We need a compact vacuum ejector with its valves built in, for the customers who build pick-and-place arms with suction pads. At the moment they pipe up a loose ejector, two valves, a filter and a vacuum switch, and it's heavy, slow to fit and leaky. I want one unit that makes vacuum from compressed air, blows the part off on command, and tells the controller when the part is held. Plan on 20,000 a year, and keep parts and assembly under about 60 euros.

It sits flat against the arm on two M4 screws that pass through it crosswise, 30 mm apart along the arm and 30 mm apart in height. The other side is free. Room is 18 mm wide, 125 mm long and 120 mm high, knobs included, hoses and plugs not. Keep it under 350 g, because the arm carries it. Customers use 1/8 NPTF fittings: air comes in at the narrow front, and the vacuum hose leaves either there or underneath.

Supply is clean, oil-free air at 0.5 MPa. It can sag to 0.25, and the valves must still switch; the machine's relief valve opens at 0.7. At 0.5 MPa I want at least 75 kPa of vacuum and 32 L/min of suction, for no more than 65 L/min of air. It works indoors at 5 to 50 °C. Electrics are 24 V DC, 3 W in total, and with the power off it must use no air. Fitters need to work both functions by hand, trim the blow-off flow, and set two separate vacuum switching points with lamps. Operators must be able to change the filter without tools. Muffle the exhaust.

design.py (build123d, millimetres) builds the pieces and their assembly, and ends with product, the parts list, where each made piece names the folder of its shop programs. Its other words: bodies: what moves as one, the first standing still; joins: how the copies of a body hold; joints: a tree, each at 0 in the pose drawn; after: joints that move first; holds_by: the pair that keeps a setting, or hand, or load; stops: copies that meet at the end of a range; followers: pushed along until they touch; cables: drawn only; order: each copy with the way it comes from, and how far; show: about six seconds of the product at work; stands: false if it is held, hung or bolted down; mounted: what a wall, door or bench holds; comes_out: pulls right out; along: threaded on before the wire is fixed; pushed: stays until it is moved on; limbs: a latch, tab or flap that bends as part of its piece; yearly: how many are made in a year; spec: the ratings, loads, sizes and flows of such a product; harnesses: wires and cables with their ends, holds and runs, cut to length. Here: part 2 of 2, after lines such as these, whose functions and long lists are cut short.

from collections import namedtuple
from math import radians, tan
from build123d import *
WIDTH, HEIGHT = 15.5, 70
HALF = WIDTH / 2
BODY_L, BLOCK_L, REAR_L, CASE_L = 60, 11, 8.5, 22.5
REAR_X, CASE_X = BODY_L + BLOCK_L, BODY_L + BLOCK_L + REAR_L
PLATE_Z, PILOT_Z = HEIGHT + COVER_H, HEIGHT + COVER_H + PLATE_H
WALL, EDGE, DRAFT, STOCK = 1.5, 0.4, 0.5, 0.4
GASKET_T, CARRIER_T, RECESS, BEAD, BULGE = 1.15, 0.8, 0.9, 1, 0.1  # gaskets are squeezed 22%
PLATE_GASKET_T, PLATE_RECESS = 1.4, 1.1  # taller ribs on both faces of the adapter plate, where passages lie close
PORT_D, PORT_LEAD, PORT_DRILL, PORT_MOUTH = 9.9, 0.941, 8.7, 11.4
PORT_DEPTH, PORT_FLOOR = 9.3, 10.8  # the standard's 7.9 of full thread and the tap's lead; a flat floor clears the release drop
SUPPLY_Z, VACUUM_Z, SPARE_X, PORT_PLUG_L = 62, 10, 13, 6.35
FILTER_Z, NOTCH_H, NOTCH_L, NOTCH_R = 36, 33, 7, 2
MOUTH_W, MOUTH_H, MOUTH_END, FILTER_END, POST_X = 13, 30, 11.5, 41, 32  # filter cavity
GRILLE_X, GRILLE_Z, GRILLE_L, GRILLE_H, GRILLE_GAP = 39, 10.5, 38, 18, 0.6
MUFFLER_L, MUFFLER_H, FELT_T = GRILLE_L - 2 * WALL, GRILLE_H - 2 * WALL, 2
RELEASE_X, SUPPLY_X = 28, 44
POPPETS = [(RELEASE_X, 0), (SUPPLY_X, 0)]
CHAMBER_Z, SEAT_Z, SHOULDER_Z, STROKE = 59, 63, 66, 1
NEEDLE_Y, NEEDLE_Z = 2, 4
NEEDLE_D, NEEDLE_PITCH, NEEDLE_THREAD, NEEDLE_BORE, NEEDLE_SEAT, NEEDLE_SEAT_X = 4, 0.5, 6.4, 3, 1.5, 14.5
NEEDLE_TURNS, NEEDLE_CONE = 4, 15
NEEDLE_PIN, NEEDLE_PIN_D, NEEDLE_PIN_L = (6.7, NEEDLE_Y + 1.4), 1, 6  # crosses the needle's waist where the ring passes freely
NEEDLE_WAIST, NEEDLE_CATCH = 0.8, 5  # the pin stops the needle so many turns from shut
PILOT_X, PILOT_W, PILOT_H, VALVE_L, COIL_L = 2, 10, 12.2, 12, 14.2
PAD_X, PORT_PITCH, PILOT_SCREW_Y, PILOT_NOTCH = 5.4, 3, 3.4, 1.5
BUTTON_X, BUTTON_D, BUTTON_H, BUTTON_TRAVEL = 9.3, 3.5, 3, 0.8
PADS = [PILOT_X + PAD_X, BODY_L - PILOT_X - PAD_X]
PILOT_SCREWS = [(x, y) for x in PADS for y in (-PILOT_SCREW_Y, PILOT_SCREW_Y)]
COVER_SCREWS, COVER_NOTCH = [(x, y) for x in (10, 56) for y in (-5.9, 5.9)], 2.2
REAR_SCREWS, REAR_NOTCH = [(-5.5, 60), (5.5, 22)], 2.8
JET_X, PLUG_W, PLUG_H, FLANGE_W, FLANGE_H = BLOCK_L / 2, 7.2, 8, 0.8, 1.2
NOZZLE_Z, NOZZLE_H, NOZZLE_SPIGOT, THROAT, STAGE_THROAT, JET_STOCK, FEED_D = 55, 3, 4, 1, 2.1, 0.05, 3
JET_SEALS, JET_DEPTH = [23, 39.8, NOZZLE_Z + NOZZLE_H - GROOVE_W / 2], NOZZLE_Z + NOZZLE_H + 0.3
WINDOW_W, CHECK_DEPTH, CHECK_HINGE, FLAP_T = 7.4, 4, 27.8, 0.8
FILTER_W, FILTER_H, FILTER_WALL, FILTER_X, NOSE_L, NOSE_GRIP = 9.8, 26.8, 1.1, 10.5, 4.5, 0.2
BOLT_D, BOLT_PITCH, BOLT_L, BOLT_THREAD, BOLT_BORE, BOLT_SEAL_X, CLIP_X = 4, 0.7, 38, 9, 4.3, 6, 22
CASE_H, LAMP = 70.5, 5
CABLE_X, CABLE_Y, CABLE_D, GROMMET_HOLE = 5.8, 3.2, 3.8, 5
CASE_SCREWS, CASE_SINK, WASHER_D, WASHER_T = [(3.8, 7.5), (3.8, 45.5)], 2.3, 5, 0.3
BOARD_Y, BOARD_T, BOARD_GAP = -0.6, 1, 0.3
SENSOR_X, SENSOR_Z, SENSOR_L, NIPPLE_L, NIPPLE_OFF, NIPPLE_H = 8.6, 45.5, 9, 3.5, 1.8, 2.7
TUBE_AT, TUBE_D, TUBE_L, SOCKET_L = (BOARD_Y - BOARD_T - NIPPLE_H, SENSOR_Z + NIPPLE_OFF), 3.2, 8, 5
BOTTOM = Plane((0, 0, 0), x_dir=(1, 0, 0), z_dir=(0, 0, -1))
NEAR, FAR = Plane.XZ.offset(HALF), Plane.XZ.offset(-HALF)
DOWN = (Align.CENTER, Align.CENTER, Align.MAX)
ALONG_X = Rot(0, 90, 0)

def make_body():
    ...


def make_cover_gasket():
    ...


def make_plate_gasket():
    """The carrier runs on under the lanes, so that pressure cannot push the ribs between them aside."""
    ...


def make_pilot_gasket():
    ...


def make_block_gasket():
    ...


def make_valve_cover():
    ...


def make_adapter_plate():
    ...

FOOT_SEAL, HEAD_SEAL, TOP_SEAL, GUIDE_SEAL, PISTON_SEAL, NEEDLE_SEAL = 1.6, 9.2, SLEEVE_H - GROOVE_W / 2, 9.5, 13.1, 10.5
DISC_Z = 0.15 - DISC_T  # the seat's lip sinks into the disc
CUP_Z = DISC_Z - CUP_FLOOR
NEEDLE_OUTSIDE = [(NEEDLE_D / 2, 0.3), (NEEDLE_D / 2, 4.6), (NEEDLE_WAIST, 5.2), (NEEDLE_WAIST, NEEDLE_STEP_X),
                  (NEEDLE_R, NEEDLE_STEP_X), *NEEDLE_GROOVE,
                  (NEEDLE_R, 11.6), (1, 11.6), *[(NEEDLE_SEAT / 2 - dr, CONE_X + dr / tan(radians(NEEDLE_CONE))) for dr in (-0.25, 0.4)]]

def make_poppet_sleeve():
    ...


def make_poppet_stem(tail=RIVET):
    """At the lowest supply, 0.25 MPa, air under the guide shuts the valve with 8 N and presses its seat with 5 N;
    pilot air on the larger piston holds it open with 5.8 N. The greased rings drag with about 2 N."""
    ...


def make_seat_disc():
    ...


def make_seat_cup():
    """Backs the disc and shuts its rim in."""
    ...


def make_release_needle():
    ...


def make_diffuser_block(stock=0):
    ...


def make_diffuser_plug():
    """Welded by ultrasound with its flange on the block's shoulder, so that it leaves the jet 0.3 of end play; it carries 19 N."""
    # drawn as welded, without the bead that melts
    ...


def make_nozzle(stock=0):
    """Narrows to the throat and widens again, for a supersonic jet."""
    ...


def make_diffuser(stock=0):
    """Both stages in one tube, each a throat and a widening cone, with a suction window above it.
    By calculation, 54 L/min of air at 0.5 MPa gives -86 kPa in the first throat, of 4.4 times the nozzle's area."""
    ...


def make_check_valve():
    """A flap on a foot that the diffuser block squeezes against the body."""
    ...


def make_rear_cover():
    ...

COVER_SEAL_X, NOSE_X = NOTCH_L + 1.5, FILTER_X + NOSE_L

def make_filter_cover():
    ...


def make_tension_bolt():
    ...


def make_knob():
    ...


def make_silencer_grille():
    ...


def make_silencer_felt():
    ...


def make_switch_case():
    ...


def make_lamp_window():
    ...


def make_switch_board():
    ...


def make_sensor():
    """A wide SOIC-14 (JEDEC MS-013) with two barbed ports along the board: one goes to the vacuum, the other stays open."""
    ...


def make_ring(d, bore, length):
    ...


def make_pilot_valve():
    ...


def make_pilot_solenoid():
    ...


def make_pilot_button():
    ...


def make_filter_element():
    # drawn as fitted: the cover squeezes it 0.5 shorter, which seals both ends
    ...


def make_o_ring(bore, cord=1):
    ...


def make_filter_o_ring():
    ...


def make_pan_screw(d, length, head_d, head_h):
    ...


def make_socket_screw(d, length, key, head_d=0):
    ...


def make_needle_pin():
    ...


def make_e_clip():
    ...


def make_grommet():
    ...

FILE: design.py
def make_cable_stop():
    # takes a pull on the cable, being too large for the grommet's hole
    with BuildPart() as stop:
        Cylinder(2.8, 2, align=DOWN)
        Hole(CABLE_D / 2 - 0.1)
    return stop.part


PILOTS = [Pos(PILOT_X, 0, PILOT_Z), Pos(BODY_L - PILOT_X, 0, PILOT_Z) * Rot(0, 0, 180)]
JET, BOLT = Pos(BODY_L + JET_X, 0, 0), Pos(0, 0, FILTER_Z) * ALONG_X
NEEDLE = Pos(0, NEEDLE_Y, HEIGHT + NEEDLE_Z) * ALONG_X
BOARD = Pos(CASE_X, BOARD_Y, 0) * Rot(90, 0, 0)
CASE_SEATS = [Pos(CASE_X + CASE_L - CASE_SINK, *at) * ALONG_X for at in CASE_SCREWS]
GRILLE = NEAR * Pos(GRILLE_X, GRILLE_Z)

if __name__ == "__main__":
    sleeve, stem, block_gasket, solenoid = make_poppet_sleeve(), make_poppet_stem(), make_block_gasket(), make_pilot_solenoid()
    cover_screw, pilot_screw = make_pan_screw(2, 18, 3.5, 1.3), make_pan_screw(1.6, 14, 2.8, 1.3)
    assembly = Compound(children=[
        Location() * make_body(),  # Body-1
        *[Pos(*at, SEAT_Z) * sleeve for at in POPPETS],  # Poppet sleeve
        *[Pos(*at, SEAT_Z) * stem for at in POPPETS],  # Poppet stem
        *[Pos(*at, SEAT_Z + FOOT_SEAL) * make_o_ring(6) for at in POPPETS],  # Sleeve foot O-ring
        *[Pos(*at, SEAT_Z + HEAD_SEAL) * make_o_ring(9.5) for at in POPPETS],  # Sleeve head O-ring
        *[Pos(*at, SEAT_Z + TOP_SEAL) * make_o_ring(9.3) for at in POPPETS],  # Sleeve top O-ring
        *[Pos(*at, SEAT_Z + PISTON_SEAL) * make_o_ring(6.5) for at in POPPETS],  # Piston O-ring
        *[Pos(*at, SEAT_Z + GUIDE_SEAL) * make_o_ring(4.5) for at in POPPETS],  # Guide O-ring
        *[Pos(*at, SEAT_Z + DISC_Z) * make_seat_disc() for at in POPPETS],  # Seat disc
        *[Pos(*at, SEAT_Z + CUP_Z) * make_seat_cup() for at in POPPETS],  # Seat cup
        Pos(0, 0, HEIGHT + RECESS / 2) * make_cover_gasket(),  # Cover gasket-1
        Pos(0, 0, HEIGHT) * make_valve_cover(),  # Valve cover-1
        Pos(0, 0, PLATE_Z + PLATE_RECESS / 2) * make_plate_gasket(),  # Plate gasket-1
        Pos(0, 0, PLATE_Z) * make_adapter_plate(),  # Adapter plate-1
        *[Pos(*at, PILOT_Z - COVER_NOTCH) * cover_screw for at in COVER_SCREWS],  # Cover screw
        NEEDLE * make_release_needle(),  # Release needle-1
        Pos(*NEEDLE_PIN, HEIGHT + 0.1) * make_needle_pin(),  # Needle pin-1
        NEEDLE * Pos(0, 0, NEEDLE_SEAL) * make_o_ring(1.8, 0.8),  # Needle O-ring-1
        *[Pos(x, 0, PILOT_Z - PLATE_RECESS / 2) * make_pilot_gasket() for x in PADS],  # Pilot gasket
        *[at * make_pilot_valve() for at in PILOTS],  # Pilot valve
        *[at * Pos(VALVE_L, 0, 0) * solenoid for at in PILOTS],  # Pilot solenoid
        *[at * Pos(BUTTON_X, 0, PILOT_H) * make_pilot_button() for at in PILOTS],  # Pilot button
        *[Pos(*at, PILOT_Z + PILOT_H - PILOT_NOTCH) * pilot_screw for at in PILOT_SCREWS],  # Pilot screw
        Plane.YZ.offset(BODY_L - CHECK_DEPTH) * make_check_valve(),  # Check valve-1
        *[Plane.YZ.offset(x) * block_gasket for x in (BODY_L + RECESS / 2, REAR_X - RECESS / 2)],  # Block gasket
        Pos(BODY_L, 0, 0) * make_diffuser_block(),  # Diffuser block-1
        JET * make_diffuser(),  # Diffuser-1
        JET * Pos(0, 0, NOZZLE_Z) * make_nozzle(),  # Nozzle-1
        JET * Pos(0, 0, JET_SEALS[0]) * make_o_ring(5),  # Exhaust O-ring-1
        JET * Pos(0, 0, JET_SEALS[1]) * make_o_ring(4.5),  # Stage O-ring-1
        JET * Pos(0, 0, JET_SEALS[2]) * make_o_ring(4),  # Nozzle O-ring-1
        JET * make_diffuser_plug(),  # Diffuser plug-1
        Pos(REAR_X, 0, 0) * make_rear_cover(),  # Rear cover-1
        *[Pos(CASE_X - REAR_NOTCH, *at) * ALONG_X * make_pan_screw(2.5, 22, 4.5, 1.7) for at in REAR_SCREWS],  # Rear screw
        GRILLE * Pos(0, 0, -WALL - FELT_T) * make_silencer_felt(),  # Silencer felt-1
        GRILLE * make_silencer_grille(),  # Silencer grille-1
        Pos(FILTER_X, 0, FILTER_Z) * make_filter_element(),  # Filter element-1
        Pos(0, 0, FILTER_Z) * make_filter_cover(),  # Filter cover-1
        Pos(COVER_SEAL_X, 0, FILTER_Z) * make_filter_o_ring(),  # Cover O-ring-1
        BOLT * make_tension_bolt(),  # Tension bolt-1
        BOLT * make_knob(),  # Knob-1
        BOLT * Pos(0, 0, BOLT_SEAL_X) * make_o_ring(2.5),  # Bolt O-ring-1
        BOLT * Pos(0, 0, CLIP_X + 0.05) * make_e_clip(),  # E-clip-1
        BOTTOM * Pos(SPARE_X, 0) * make_socket_screw(PORT_D, PORT_PLUG_L, 4.76),  # Port plug-1
        Pos(CASE_X, 0, 0) * make_switch_case(),  # Switch case-1
        Pos(CASE_X, 0, 0) * make_lamp_window(),  # Lamp window-1
        Pos(CASE_X + CABLE_X, CABLE_Y, CASE_H - 0.05) * make_grommet(),  # Grommet-1
        Pos(CASE_X + CABLE_X, CABLE_Y, CASE_H - WALL - 1.55) * make_cable_stop(),  # Cable stop-1
        BOARD * make_switch_board(),  # Switch board-1
        BOARD * Pos(SENSOR_X, SENSOR_Z, BOARD_T) * make_sensor(),  # Pressure sensor-1
        Pos(CASE_X + SENSOR_X - SENSOR_L / 2 - TUBE_L, *TUBE_AT) * ALONG_X * make_ring(TUBE_D, 1.6, TUBE_L),  # Sensor tube-1
        *[at * make_ring(WASHER_D, 2.2, WASHER_T) for at in CASE_SEATS],  # Switch washer
        *[at * Pos(0, 0, WASHER_T) * make_socket_screw(2, 25, 1.5, 3.8) for at in CASE_SEATS],  # Switch screw
    ])


def made(name, material, finish, **more):
    return {name: {"folder": name.lower().replace(" ", "_"), "material": material, "finish": finish, **more}}


def thread(male, d, pitch, start, end):
    return {"male": male, "d": d, "pitch": pitch, "from": list(start), "to": list(end)}


def copies(name, count):
    return [f"{name}-{n + 1}" for n in range(count)]


def put(names, way, travel):
    return {"put": [names] if isinstance(names, str) else names, "from": way, "travel": travel}


ABOVE, BELOW, AHEAD, BEHIND, SIDE = [0, 0, 1], [0, 0, -1], [-1, 0, 0], [1, 0, 0], [0, -1, 0]
PILOT_UNIT = "10 mm 3/2 solenoid pilot valve, closed at rest, 24 V DC 1 W, with lamp, surge diode and spring-return push button"
NBR = {"material": "rubber NBR", "finish": "black rubber"}
UNSCREWED = -360 * 68
NEEDLE_OUT = -360 * (NEEDLE_CATCH - NEEDLE_TURNS / 2)
CABLE = [CASE_X + CABLE_X, CABLE_Y]
CABLE_WAY, TAIL_X, TAIL_Z = [(87.8, 78.4), (94, 81), (101.3, 78.4), (106.7, 73.8), (112, 69.5)], 121, 68
CORES = [("1", "+24V", "brown", 0.03), ("2", "OUT2", "white", 0.08), ("3", "OUT1", "black", 0.08), ("4", "GND", "blue", 0.2)]

product = {
    "name": "Two-stage vacuum ejector with valves and vacuum switch",
    "yearly": 20000,
    "pieces": {
        **made("Body", "aluminium A380", "#d6d0d3 paint", threads=[
            thread(False, BOLT_D, BOLT_PITCH, (POST_X, 0, FILTER_Z), (BOLT_L + 1.1, 0, FILTER_Z)),
            thread(False, PORT_D, PORT_LEAD, (SPARE_X, 0, 0), (SPARE_X, 0, PORT_DEPTH)),
            *[thread(False, PORT_D, PORT_LEAD, (0, 0, z), (PORT_DEPTH, 0, z)) for z in (SUPPLY_Z, VACUUM_Z)]]),
        **made("Valve cover", "PBT-GF30", "#403d3e plastic", threads=[
            thread(False, NEEDLE_D, NEEDLE_PITCH, (0, NEEDLE_Y, NEEDLE_Z), (NEEDLE_THREAD, NEEDLE_Y, NEEDLE_Z))]),
        **made("Adapter plate", "zinc", "#403d3e paint"),
        **made("Poppet sleeve", "brass C360", "brass"),
        **made("Poppet stem", "aluminium 6061-T6", "aluminium", set=True),
        **made("Seat cup", "brass C360", "brass"), **made("Seat disc", **NBR),
        **made("Release needle", "brass C360", "nickel", threads=[thread(True, NEEDLE_D, NEEDLE_PITCH, *[(0, 0, z) for _, z in NEEDLE_OUTSIDE[:2]])]),
        **made("Diffuser block", "PBT-GF30", "#948584 plastic"),
        **made("Diffuser plug", "PBT-GF30", "#948584 plastic"),
        **made("Diffuser", "PBT-GF30", "white plastic"),
        **made("Nozzle", "PBT-GF30", "white plastic"),
        **made("Rear cover", "zinc", "#948584 paint"),
        **made("Check valve", **NBR), **made("Cover gasket", **NBR), **made("Plate gasket", **NBR),
        **made("Pilot gasket", **NBR), **made("Block gasket", **NBR),
        **made("Silencer grille", "acetal (POM)", "#d6d0d3 plastic"),
        **made("Silencer felt", "felt", "dark grey felt"),
        **made("Filter cover", "PBT-GF30", "#e4d4d3 plastic"),
        **made("Tension bolt", "stainless steel 304", "stainless steel", threads=[
            thread(True, BOLT_D, BOLT_PITCH, (0, 0, BOLT_L - BOLT_THREAD), (0, 0, BOLT_L))]),
        **made("Knob", "acetal (POM)", "#403d3e plastic"),
        **made("Switch case", "ABS", "#403d3e plastic"),
        **made("Lamp window", "PC", "#484244 plastic"),  # smoked
        **made("Switch board", "FR4", "green"),
        "Pilot valve": {"bought": PILOT_UNIT, "material": "PBT-GF30", "finish": "#858183 plastic", "grams": 3},
        "Pilot solenoid": {"bought": PILOT_UNIT, "material": "PBT-GF30", "finish": "#222b26 plastic", "grams": 10},
        "Pilot button": {"bought": PILOT_UNIT, "material": "acetal (POM)", "finish": "#d9700f plastic", "grams": 0.1},
        "Pressure sensor": {"bought": "pressure sensor NPA-500B-015G, 100 kPa, proof 400 kPa, 5 V, 0.5 to 4.5 V out, SOIC-14, two barbs",
                            "material": "PPS-GF40", "finish": "black plastic", "grams": 0.6},
        "Sensor tube": {"bought": "FKM tube 1.6 x 3.2, 75 Shore A, cut to 8", "material": "rubber FKM", "finish": "black rubber", "grams": 0.1},
        "Filter element": {"bought": "porous sintered polyethylene filter element, 30 micron, oval 26.8 x 9.8 x 31",
                           "material": "HDPE", "finish": "white plastic", "grams": 1.4},
        "Grommet": {"bought": "rubber cable grommet for a 5 mm hole and a 3.8 mm cable", **NBR, "grams": 0.1},
        "Cable stop": {"bought": "strain-relief crimp ring for a 3.8 mm cable, 5.6 across", "material": "brass C260", "finish": "brass", "grams": 0.25},
        "Port plug": {"bought": "flush pressure plug 1/8-27 NPTF, hexagon socket, with pre-applied thread sealant",
                      "material": "mild steel S235", "finish": "zinc steel", "grams": 3,
                      "threads": [thread(True, PORT_D, PORT_LEAD, (0, 0, 0), (0, 0, -PORT_PLUG_L))]},
        "Pilot screw": {"bought": "machine screw M1.6 x 14, small pan head, cross recess", "material": "mild steel S235",
                        "finish": "zinc steel", "grams": 0.3, "threads": [thread(True, 1.6, 0.35, (0, 0, 0), (0, 0, -14))]},
        # the cover, rear and switch screws carry a nylon locking patch, which their standard names leave out
        "Cover screw": {"bought": "pan head screw JIS B1111 M2 x 18, cross recess", "material": "mild steel S235",
                        "finish": "blackened steel", "grams": 0.5, "threads": [thread(True, 2, 0.4, (0, 0, 0), (0, 0, -18))]},
        "Rear screw": {"bought": "pan head screw JIS B1111 M2.5 x 22, cross recess", "material": "mild steel S235",
                       "finish": "blackened steel", "grams": 0.9, "threads": [thread(True, 2.5, 0.45, (0, 0, 0), (0, 0, -22))]},
        "Switch screw": {"bought": "ISO4762 M2x25"},
        "Switch washer": {"bought": "ISO7089 M2"},
        "E-clip": {"bought": "DIN6799 3.2"},
        "Needle pin": {"bought": "parallel pin ISO 2338 1 m6 x 6, stainless steel", "material": "stainless steel 304",
                       "finish": "stainless steel", "grams": 0.04},
        "Cover O-ring": {"bought": "O-ring 22 x 1, NBR 70, laid in an oval groove", **NBR, "grams": 0.07},
        **{f"{name} O-ring": {"bought": f"ORING {size}", **NBR} for name, size in (
            ("Sleeve foot", "6x1"), ("Sleeve head", "9.5x1"), ("Sleeve top", "9.3x1"), ("Piston", "6.5x1"), ("Guide", "4.5x1"),
            ("Needle", "1.8x0.8"), ("Exhaust", "5x1"), ("Stage", "4.5x1"), ("Nozzle", "4x1"), ("Bolt", "2.5x1"))},
    },
    "bodies": {
        "frame": ["Body-1"],
        "release poppet": ["Poppet stem-1", "Piston O-ring-1", "Guide O-ring-1", "Seat disc-1", "Seat cup-1"],
        "supply poppet": ["Poppet stem-2", "Piston O-ring-2", "Guide O-ring-2", "Seat disc-2", "Seat cup-2"],
        "release button": ["Pilot button-1"],
        "supply button": ["Pilot button-2"],
        "needle": ["Release needle-1", "Needle O-ring-1"],
        "filter": ["Filter cover-1", "Cover O-ring-1", "Filter element-1"],
        "knob": ["Knob-1", "Tension bolt-1", "Bolt O-ring-1", "E-clip-1"],
    },
    "joins": [["Knob-1", "Tension bolt-1", "overmould"], ["Silencer grille-1", "Body-1", "snap"],
              ["Lamp window-1", "Switch case-1", "glue"], ["Pressure sensor-1", "Switch board-1", "solder"],
              ["Diffuser plug-1", "Diffuser block-1", "weld"], ["Filter element-1", "Filter cover-1", "press"],
              ["Needle pin-1", "Valve cover-1", "press"],
              *[[f"Poppet stem-{n}", f"Seat cup-{n}", "stake"] for n in (1, 2)]],
    "joints": [
        *[{"name": f"{job} valve", "type": "slide", "on": "frame", "moves": f"{job} poppet", "at": [x, 0, HEIGHT], "axis": BELOW,
           "range": [0, STROKE], "holds_by": "load"} for job, x in (("release", RELEASE_X), ("supply", SUPPLY_X))],
        *[{"name": f"{job} override", "type": "slide", "on": "frame", "moves": f"{job} button", "axis": BELOW,
           "at": (at * Pos(BUTTON_X, 0, PILOT_H)).position, "range": [0, BUTTON_TRAVEL]} for job, at in zip(("release", "supply"), PILOTS)],
        {"name": "needle", "type": "screw", "on": "frame", "moves": "needle", "at": NEEDLE.position, "axis": BEHIND, "pitch": NEEDLE_PITCH,
         "range": [NEEDLE_OUT, 180 * NEEDLE_TURNS], "holds_by": ["Needle O-ring-1", "Valve cover-1"]},
        {"name": "knob", "type": "screw", "on": "frame", "moves": "knob", "at": BOLT.position, "axis": BEHIND, "pitch": BOLT_PITCH,
         "range": [UNSCREWED, 0], "comes_out": True},
        {"name": "filter", "type": "slide", "on": "frame", "moves": "filter", "at": BOLT.position, "axis": AHEAD,
         "range": [-0.05, FILTER_END], "comes_out": True},
    ],
    "followers": [{"joint": "filter", "between": ["Filter cover-1", "E-clip-1", "Knob-1"], "pushed": True}],
    "limbs": [{"name": "check flap", "of": "Check valve-1", "box": [[-HALF, CHECK_HINGE + 0.2, -1], [HALF, 40, 2]],
               "at": [BODY_L - CHECK_DEPTH + FLAP_T / 2, 0, CHECK_HINGE + 0.2], "axis": [0, 1, 0], "range": [0, 20]}],
    "stops": [
        *[{"joint": f"{job} valve", "at": at, "between": [f"{piece}-{n}", f"Poppet sleeve-{n}"]}
          for n, job in ((1, "release"), (2, "supply")) for at, piece in ((0, "Seat disc"), (STROKE, "Poppet stem"))],
        {"joint": "needle", "at": 180 * NEEDLE_TURNS, "between": ["Release needle-1", "Valve cover-1"]},
        {"joint": "needle", "at": NEEDLE_OUT, "between": ["Release needle-1", "Needle pin-1"]},
    ],
    "order": [
        {"put": ["Body-1"]},
        put("Port plug-1", BELOW, 10),
        *[step for n in (1, 2) for step in (
            {"group": f"stem {n}", "steps": [
                {"put": [f"Poppet stem-{n}"]}, put(f"Piston O-ring-{n}", ABOVE, 5), put(f"Guide O-ring-{n}", BELOW, 15)]},
            {"group": f"poppet {n}", "steps": [
                {"put": [f"Poppet sleeve-{n}"]}, put(f"Sleeve foot O-ring-{n}", BELOW, 5), put(f"Sleeve head O-ring-{n}", ABOVE, 8),
                put(f"Sleeve top O-ring-{n}", ABOVE, 5), put(f"@stem {n}", ABOVE, 20),
                put(f"Seat disc-{n}", BELOW, 5), put(f"Seat cup-{n}", BELOW, 5)]},
            put(f"@poppet {n}", ABOVE, 12))],
        {"group": "needle", "steps": [{"put": ["Release needle-1"]}, put("Needle O-ring-1", BEHIND, 8)]},
        {"group": "cover", "steps": [
            {"put": ["Valve cover-1"]}, put("@needle", AHEAD, 18), put("Needle pin-1", BELOW, 8), put("Cover gasket-1", BELOW, 5)]},
        {"group": "plate", "steps": [{"put": ["Adapter plate-1"]}, put("Plate gasket-1", BELOW, 5)]},
        put("@cover", ABOVE, 10), put("@plate", ABOVE, 5), put(copies("Cover screw", 4), ABOVE, 22),
        {"group": "jet", "steps": [
            {"put": ["Diffuser-1"]}, put("Exhaust O-ring-1", ABOVE, 35), put("Stage O-ring-1", ABOVE, 18),
            put("Nozzle-1", ABOVE, 8), put("Nozzle O-ring-1", ABOVE, 4)]},
        {"group": "ejector", "steps": [
            {"put": ["Diffuser block-1"]}, put("@jet", BELOW, 60), put("Diffuser plug-1", BELOW, 10),
            put("Block gasket-1", AHEAD, 5), put("Block gasket-2", BEHIND, 5)]},
        put("Check valve-1", BEHIND, 8), put("@ejector", BEHIND, 10), put("Rear cover-1", BEHIND, 10), put(copies("Rear screw", 2), BEHIND, 28),
        put("Silencer felt-1", SIDE, 8), put("Silencer grille-1", SIDE, 12),
        {"group": "bolt", "steps": [{"put": ["Tension bolt-1"]}, put("Knob-1", AHEAD, 10), put("Bolt O-ring-1", BEHIND, 35)]},
        {"group": "filter", "steps": [
            {"put": ["Filter cover-1"]}, put("Cover O-ring-1", BEHIND, 6), put("@bolt", AHEAD, 40),
            put("E-clip-1", ABOVE, 8), put("Filter element-1", BEHIND, 32)]},
        put("@filter", AHEAD, 45),
        put(copies("Pilot gasket", 2), ABOVE, 5),
        *[put([f"Pilot valve-{n}", f"Pilot solenoid-{n}", f"Pilot button-{n}"], ABOVE, 10) for n in (1, 2)],
        put(copies("Pilot screw", 4), ABOVE, 18),
        {"group": "board", "steps": [{"put": ["Switch board-1"]}, put("Pressure sensor-1", SIDE, 5), put("Sensor tube-1", AHEAD, 6)]},
        {"group": "switch", "steps": [
            {"put": ["Switch case-1"]}, put("Lamp window-1", ABOVE, 8), put("Grommet-1", ABOVE, 6), put("Cable stop-1", AHEAD, 10),
            put("@board", AHEAD, 25)]},
        put("@switch", BEHIND, 10), put(copies("Switch washer", 2), BEHIND, 5), put(copies("Switch screw", 2), BEHIND, 30),
    ],
    "harnesses": [{
        "name": "Switch cable", "after": "@board",  # it is threaded in and soldered before the board slides home
        "ends": {"board": {"board": "Switch board-1", "ref": "J1", "out": [0, 1, 0]},
                 "jacket": {"by": "strip", "at": [*CABLE, CASE_H - 11.5], "along": ABOVE},
                 "tail": {"by": "open", "at": [TAIL_X, CABLE_Y, TAIL_Z], "out": AHEAD}},
        # the grommet guides the cable; a pull is taken by the stop, which is crimped on the jacket
        "holds": {"grommet": {"by": "Grommet-1", "at": [*CABLE, CASE_H - WALL / 2], "along": ABOVE}},
        "runs": [["board", 9.5, "jacket", 10.8, "grommet", 45.5, *[[x, CABLE_Y, z] for x, z in CABLE_WAY], "tail"]],
        "wires": [[net, f"board.{pin}", f"jacket.{pin}", f"0.14 mm2 {colour}", amps] for pin, net, colour, amps in CORES],
        "cables": [{"kind": "4x0.14 cable", "d": CABLE_D, "from": "jacket", "to": "tail",
                    "cores": [[net, pin, pin, colour, amps] for pin, net, colour, amps in CORES]}],
    }],
    "spec": {
        "volts": 24, "watts": 2.5, "size": [110, WIDTH, None],
        "mates": [["Body-1", "NPT 1/8", [0, 0, z], AHEAD] for z in (SUPPLY_Z, VACUUM_Z)],  # the fittings that the NPSF ports take
        "loads": [{"in": "Body-1", "bar": 7}, {"joint": "knob", "newton_metres": 0.2}, {"joint": "needle", "newton_metres": 0.02}],
        "flows": [
            {"of": "air", "bar": 5, "in": [4, 0, SUPPLY_Z], "out": [GRILLE_X, 0, GRILLE_Z], "bore": THROAT,
             "open": {"supply valve": STROKE}, "shut": {"supply valve": 0}},
            {"of": "air", "bar": 5, "in": [4, 0, SUPPLY_Z], "out": [4, 0, VACUUM_Z],
             "open": {"release valve": STROKE, "needle": -180 * NEEDLE_TURNS}, "shut": {"release valve": 0}}],
    },
    "show": [
        {"move": {"needle": -360}, "seconds": 0.7},
        {"move": {"supply override": BUTTON_TRAVEL, "supply valve": STROKE, "check flap": 20}, "seconds": 0.5},
        {"move": {"check flap": 0}, "seconds": 0.3},
        {"light": True, "seconds": 0.6},
        {"move": {"supply override": 0, "supply valve": 0, "release override": BUTTON_TRAVEL, "release valve": STROKE}, "seconds": 0.5},
        {"move": {"release override": 0, "release valve": 0}, "light": False, "seconds": 0.4},
        {"move": {"knob": UNSCREWED}, "seconds": 2.5},
    ],
    "stands": False,
    "mounted": ["Body-1"],
}
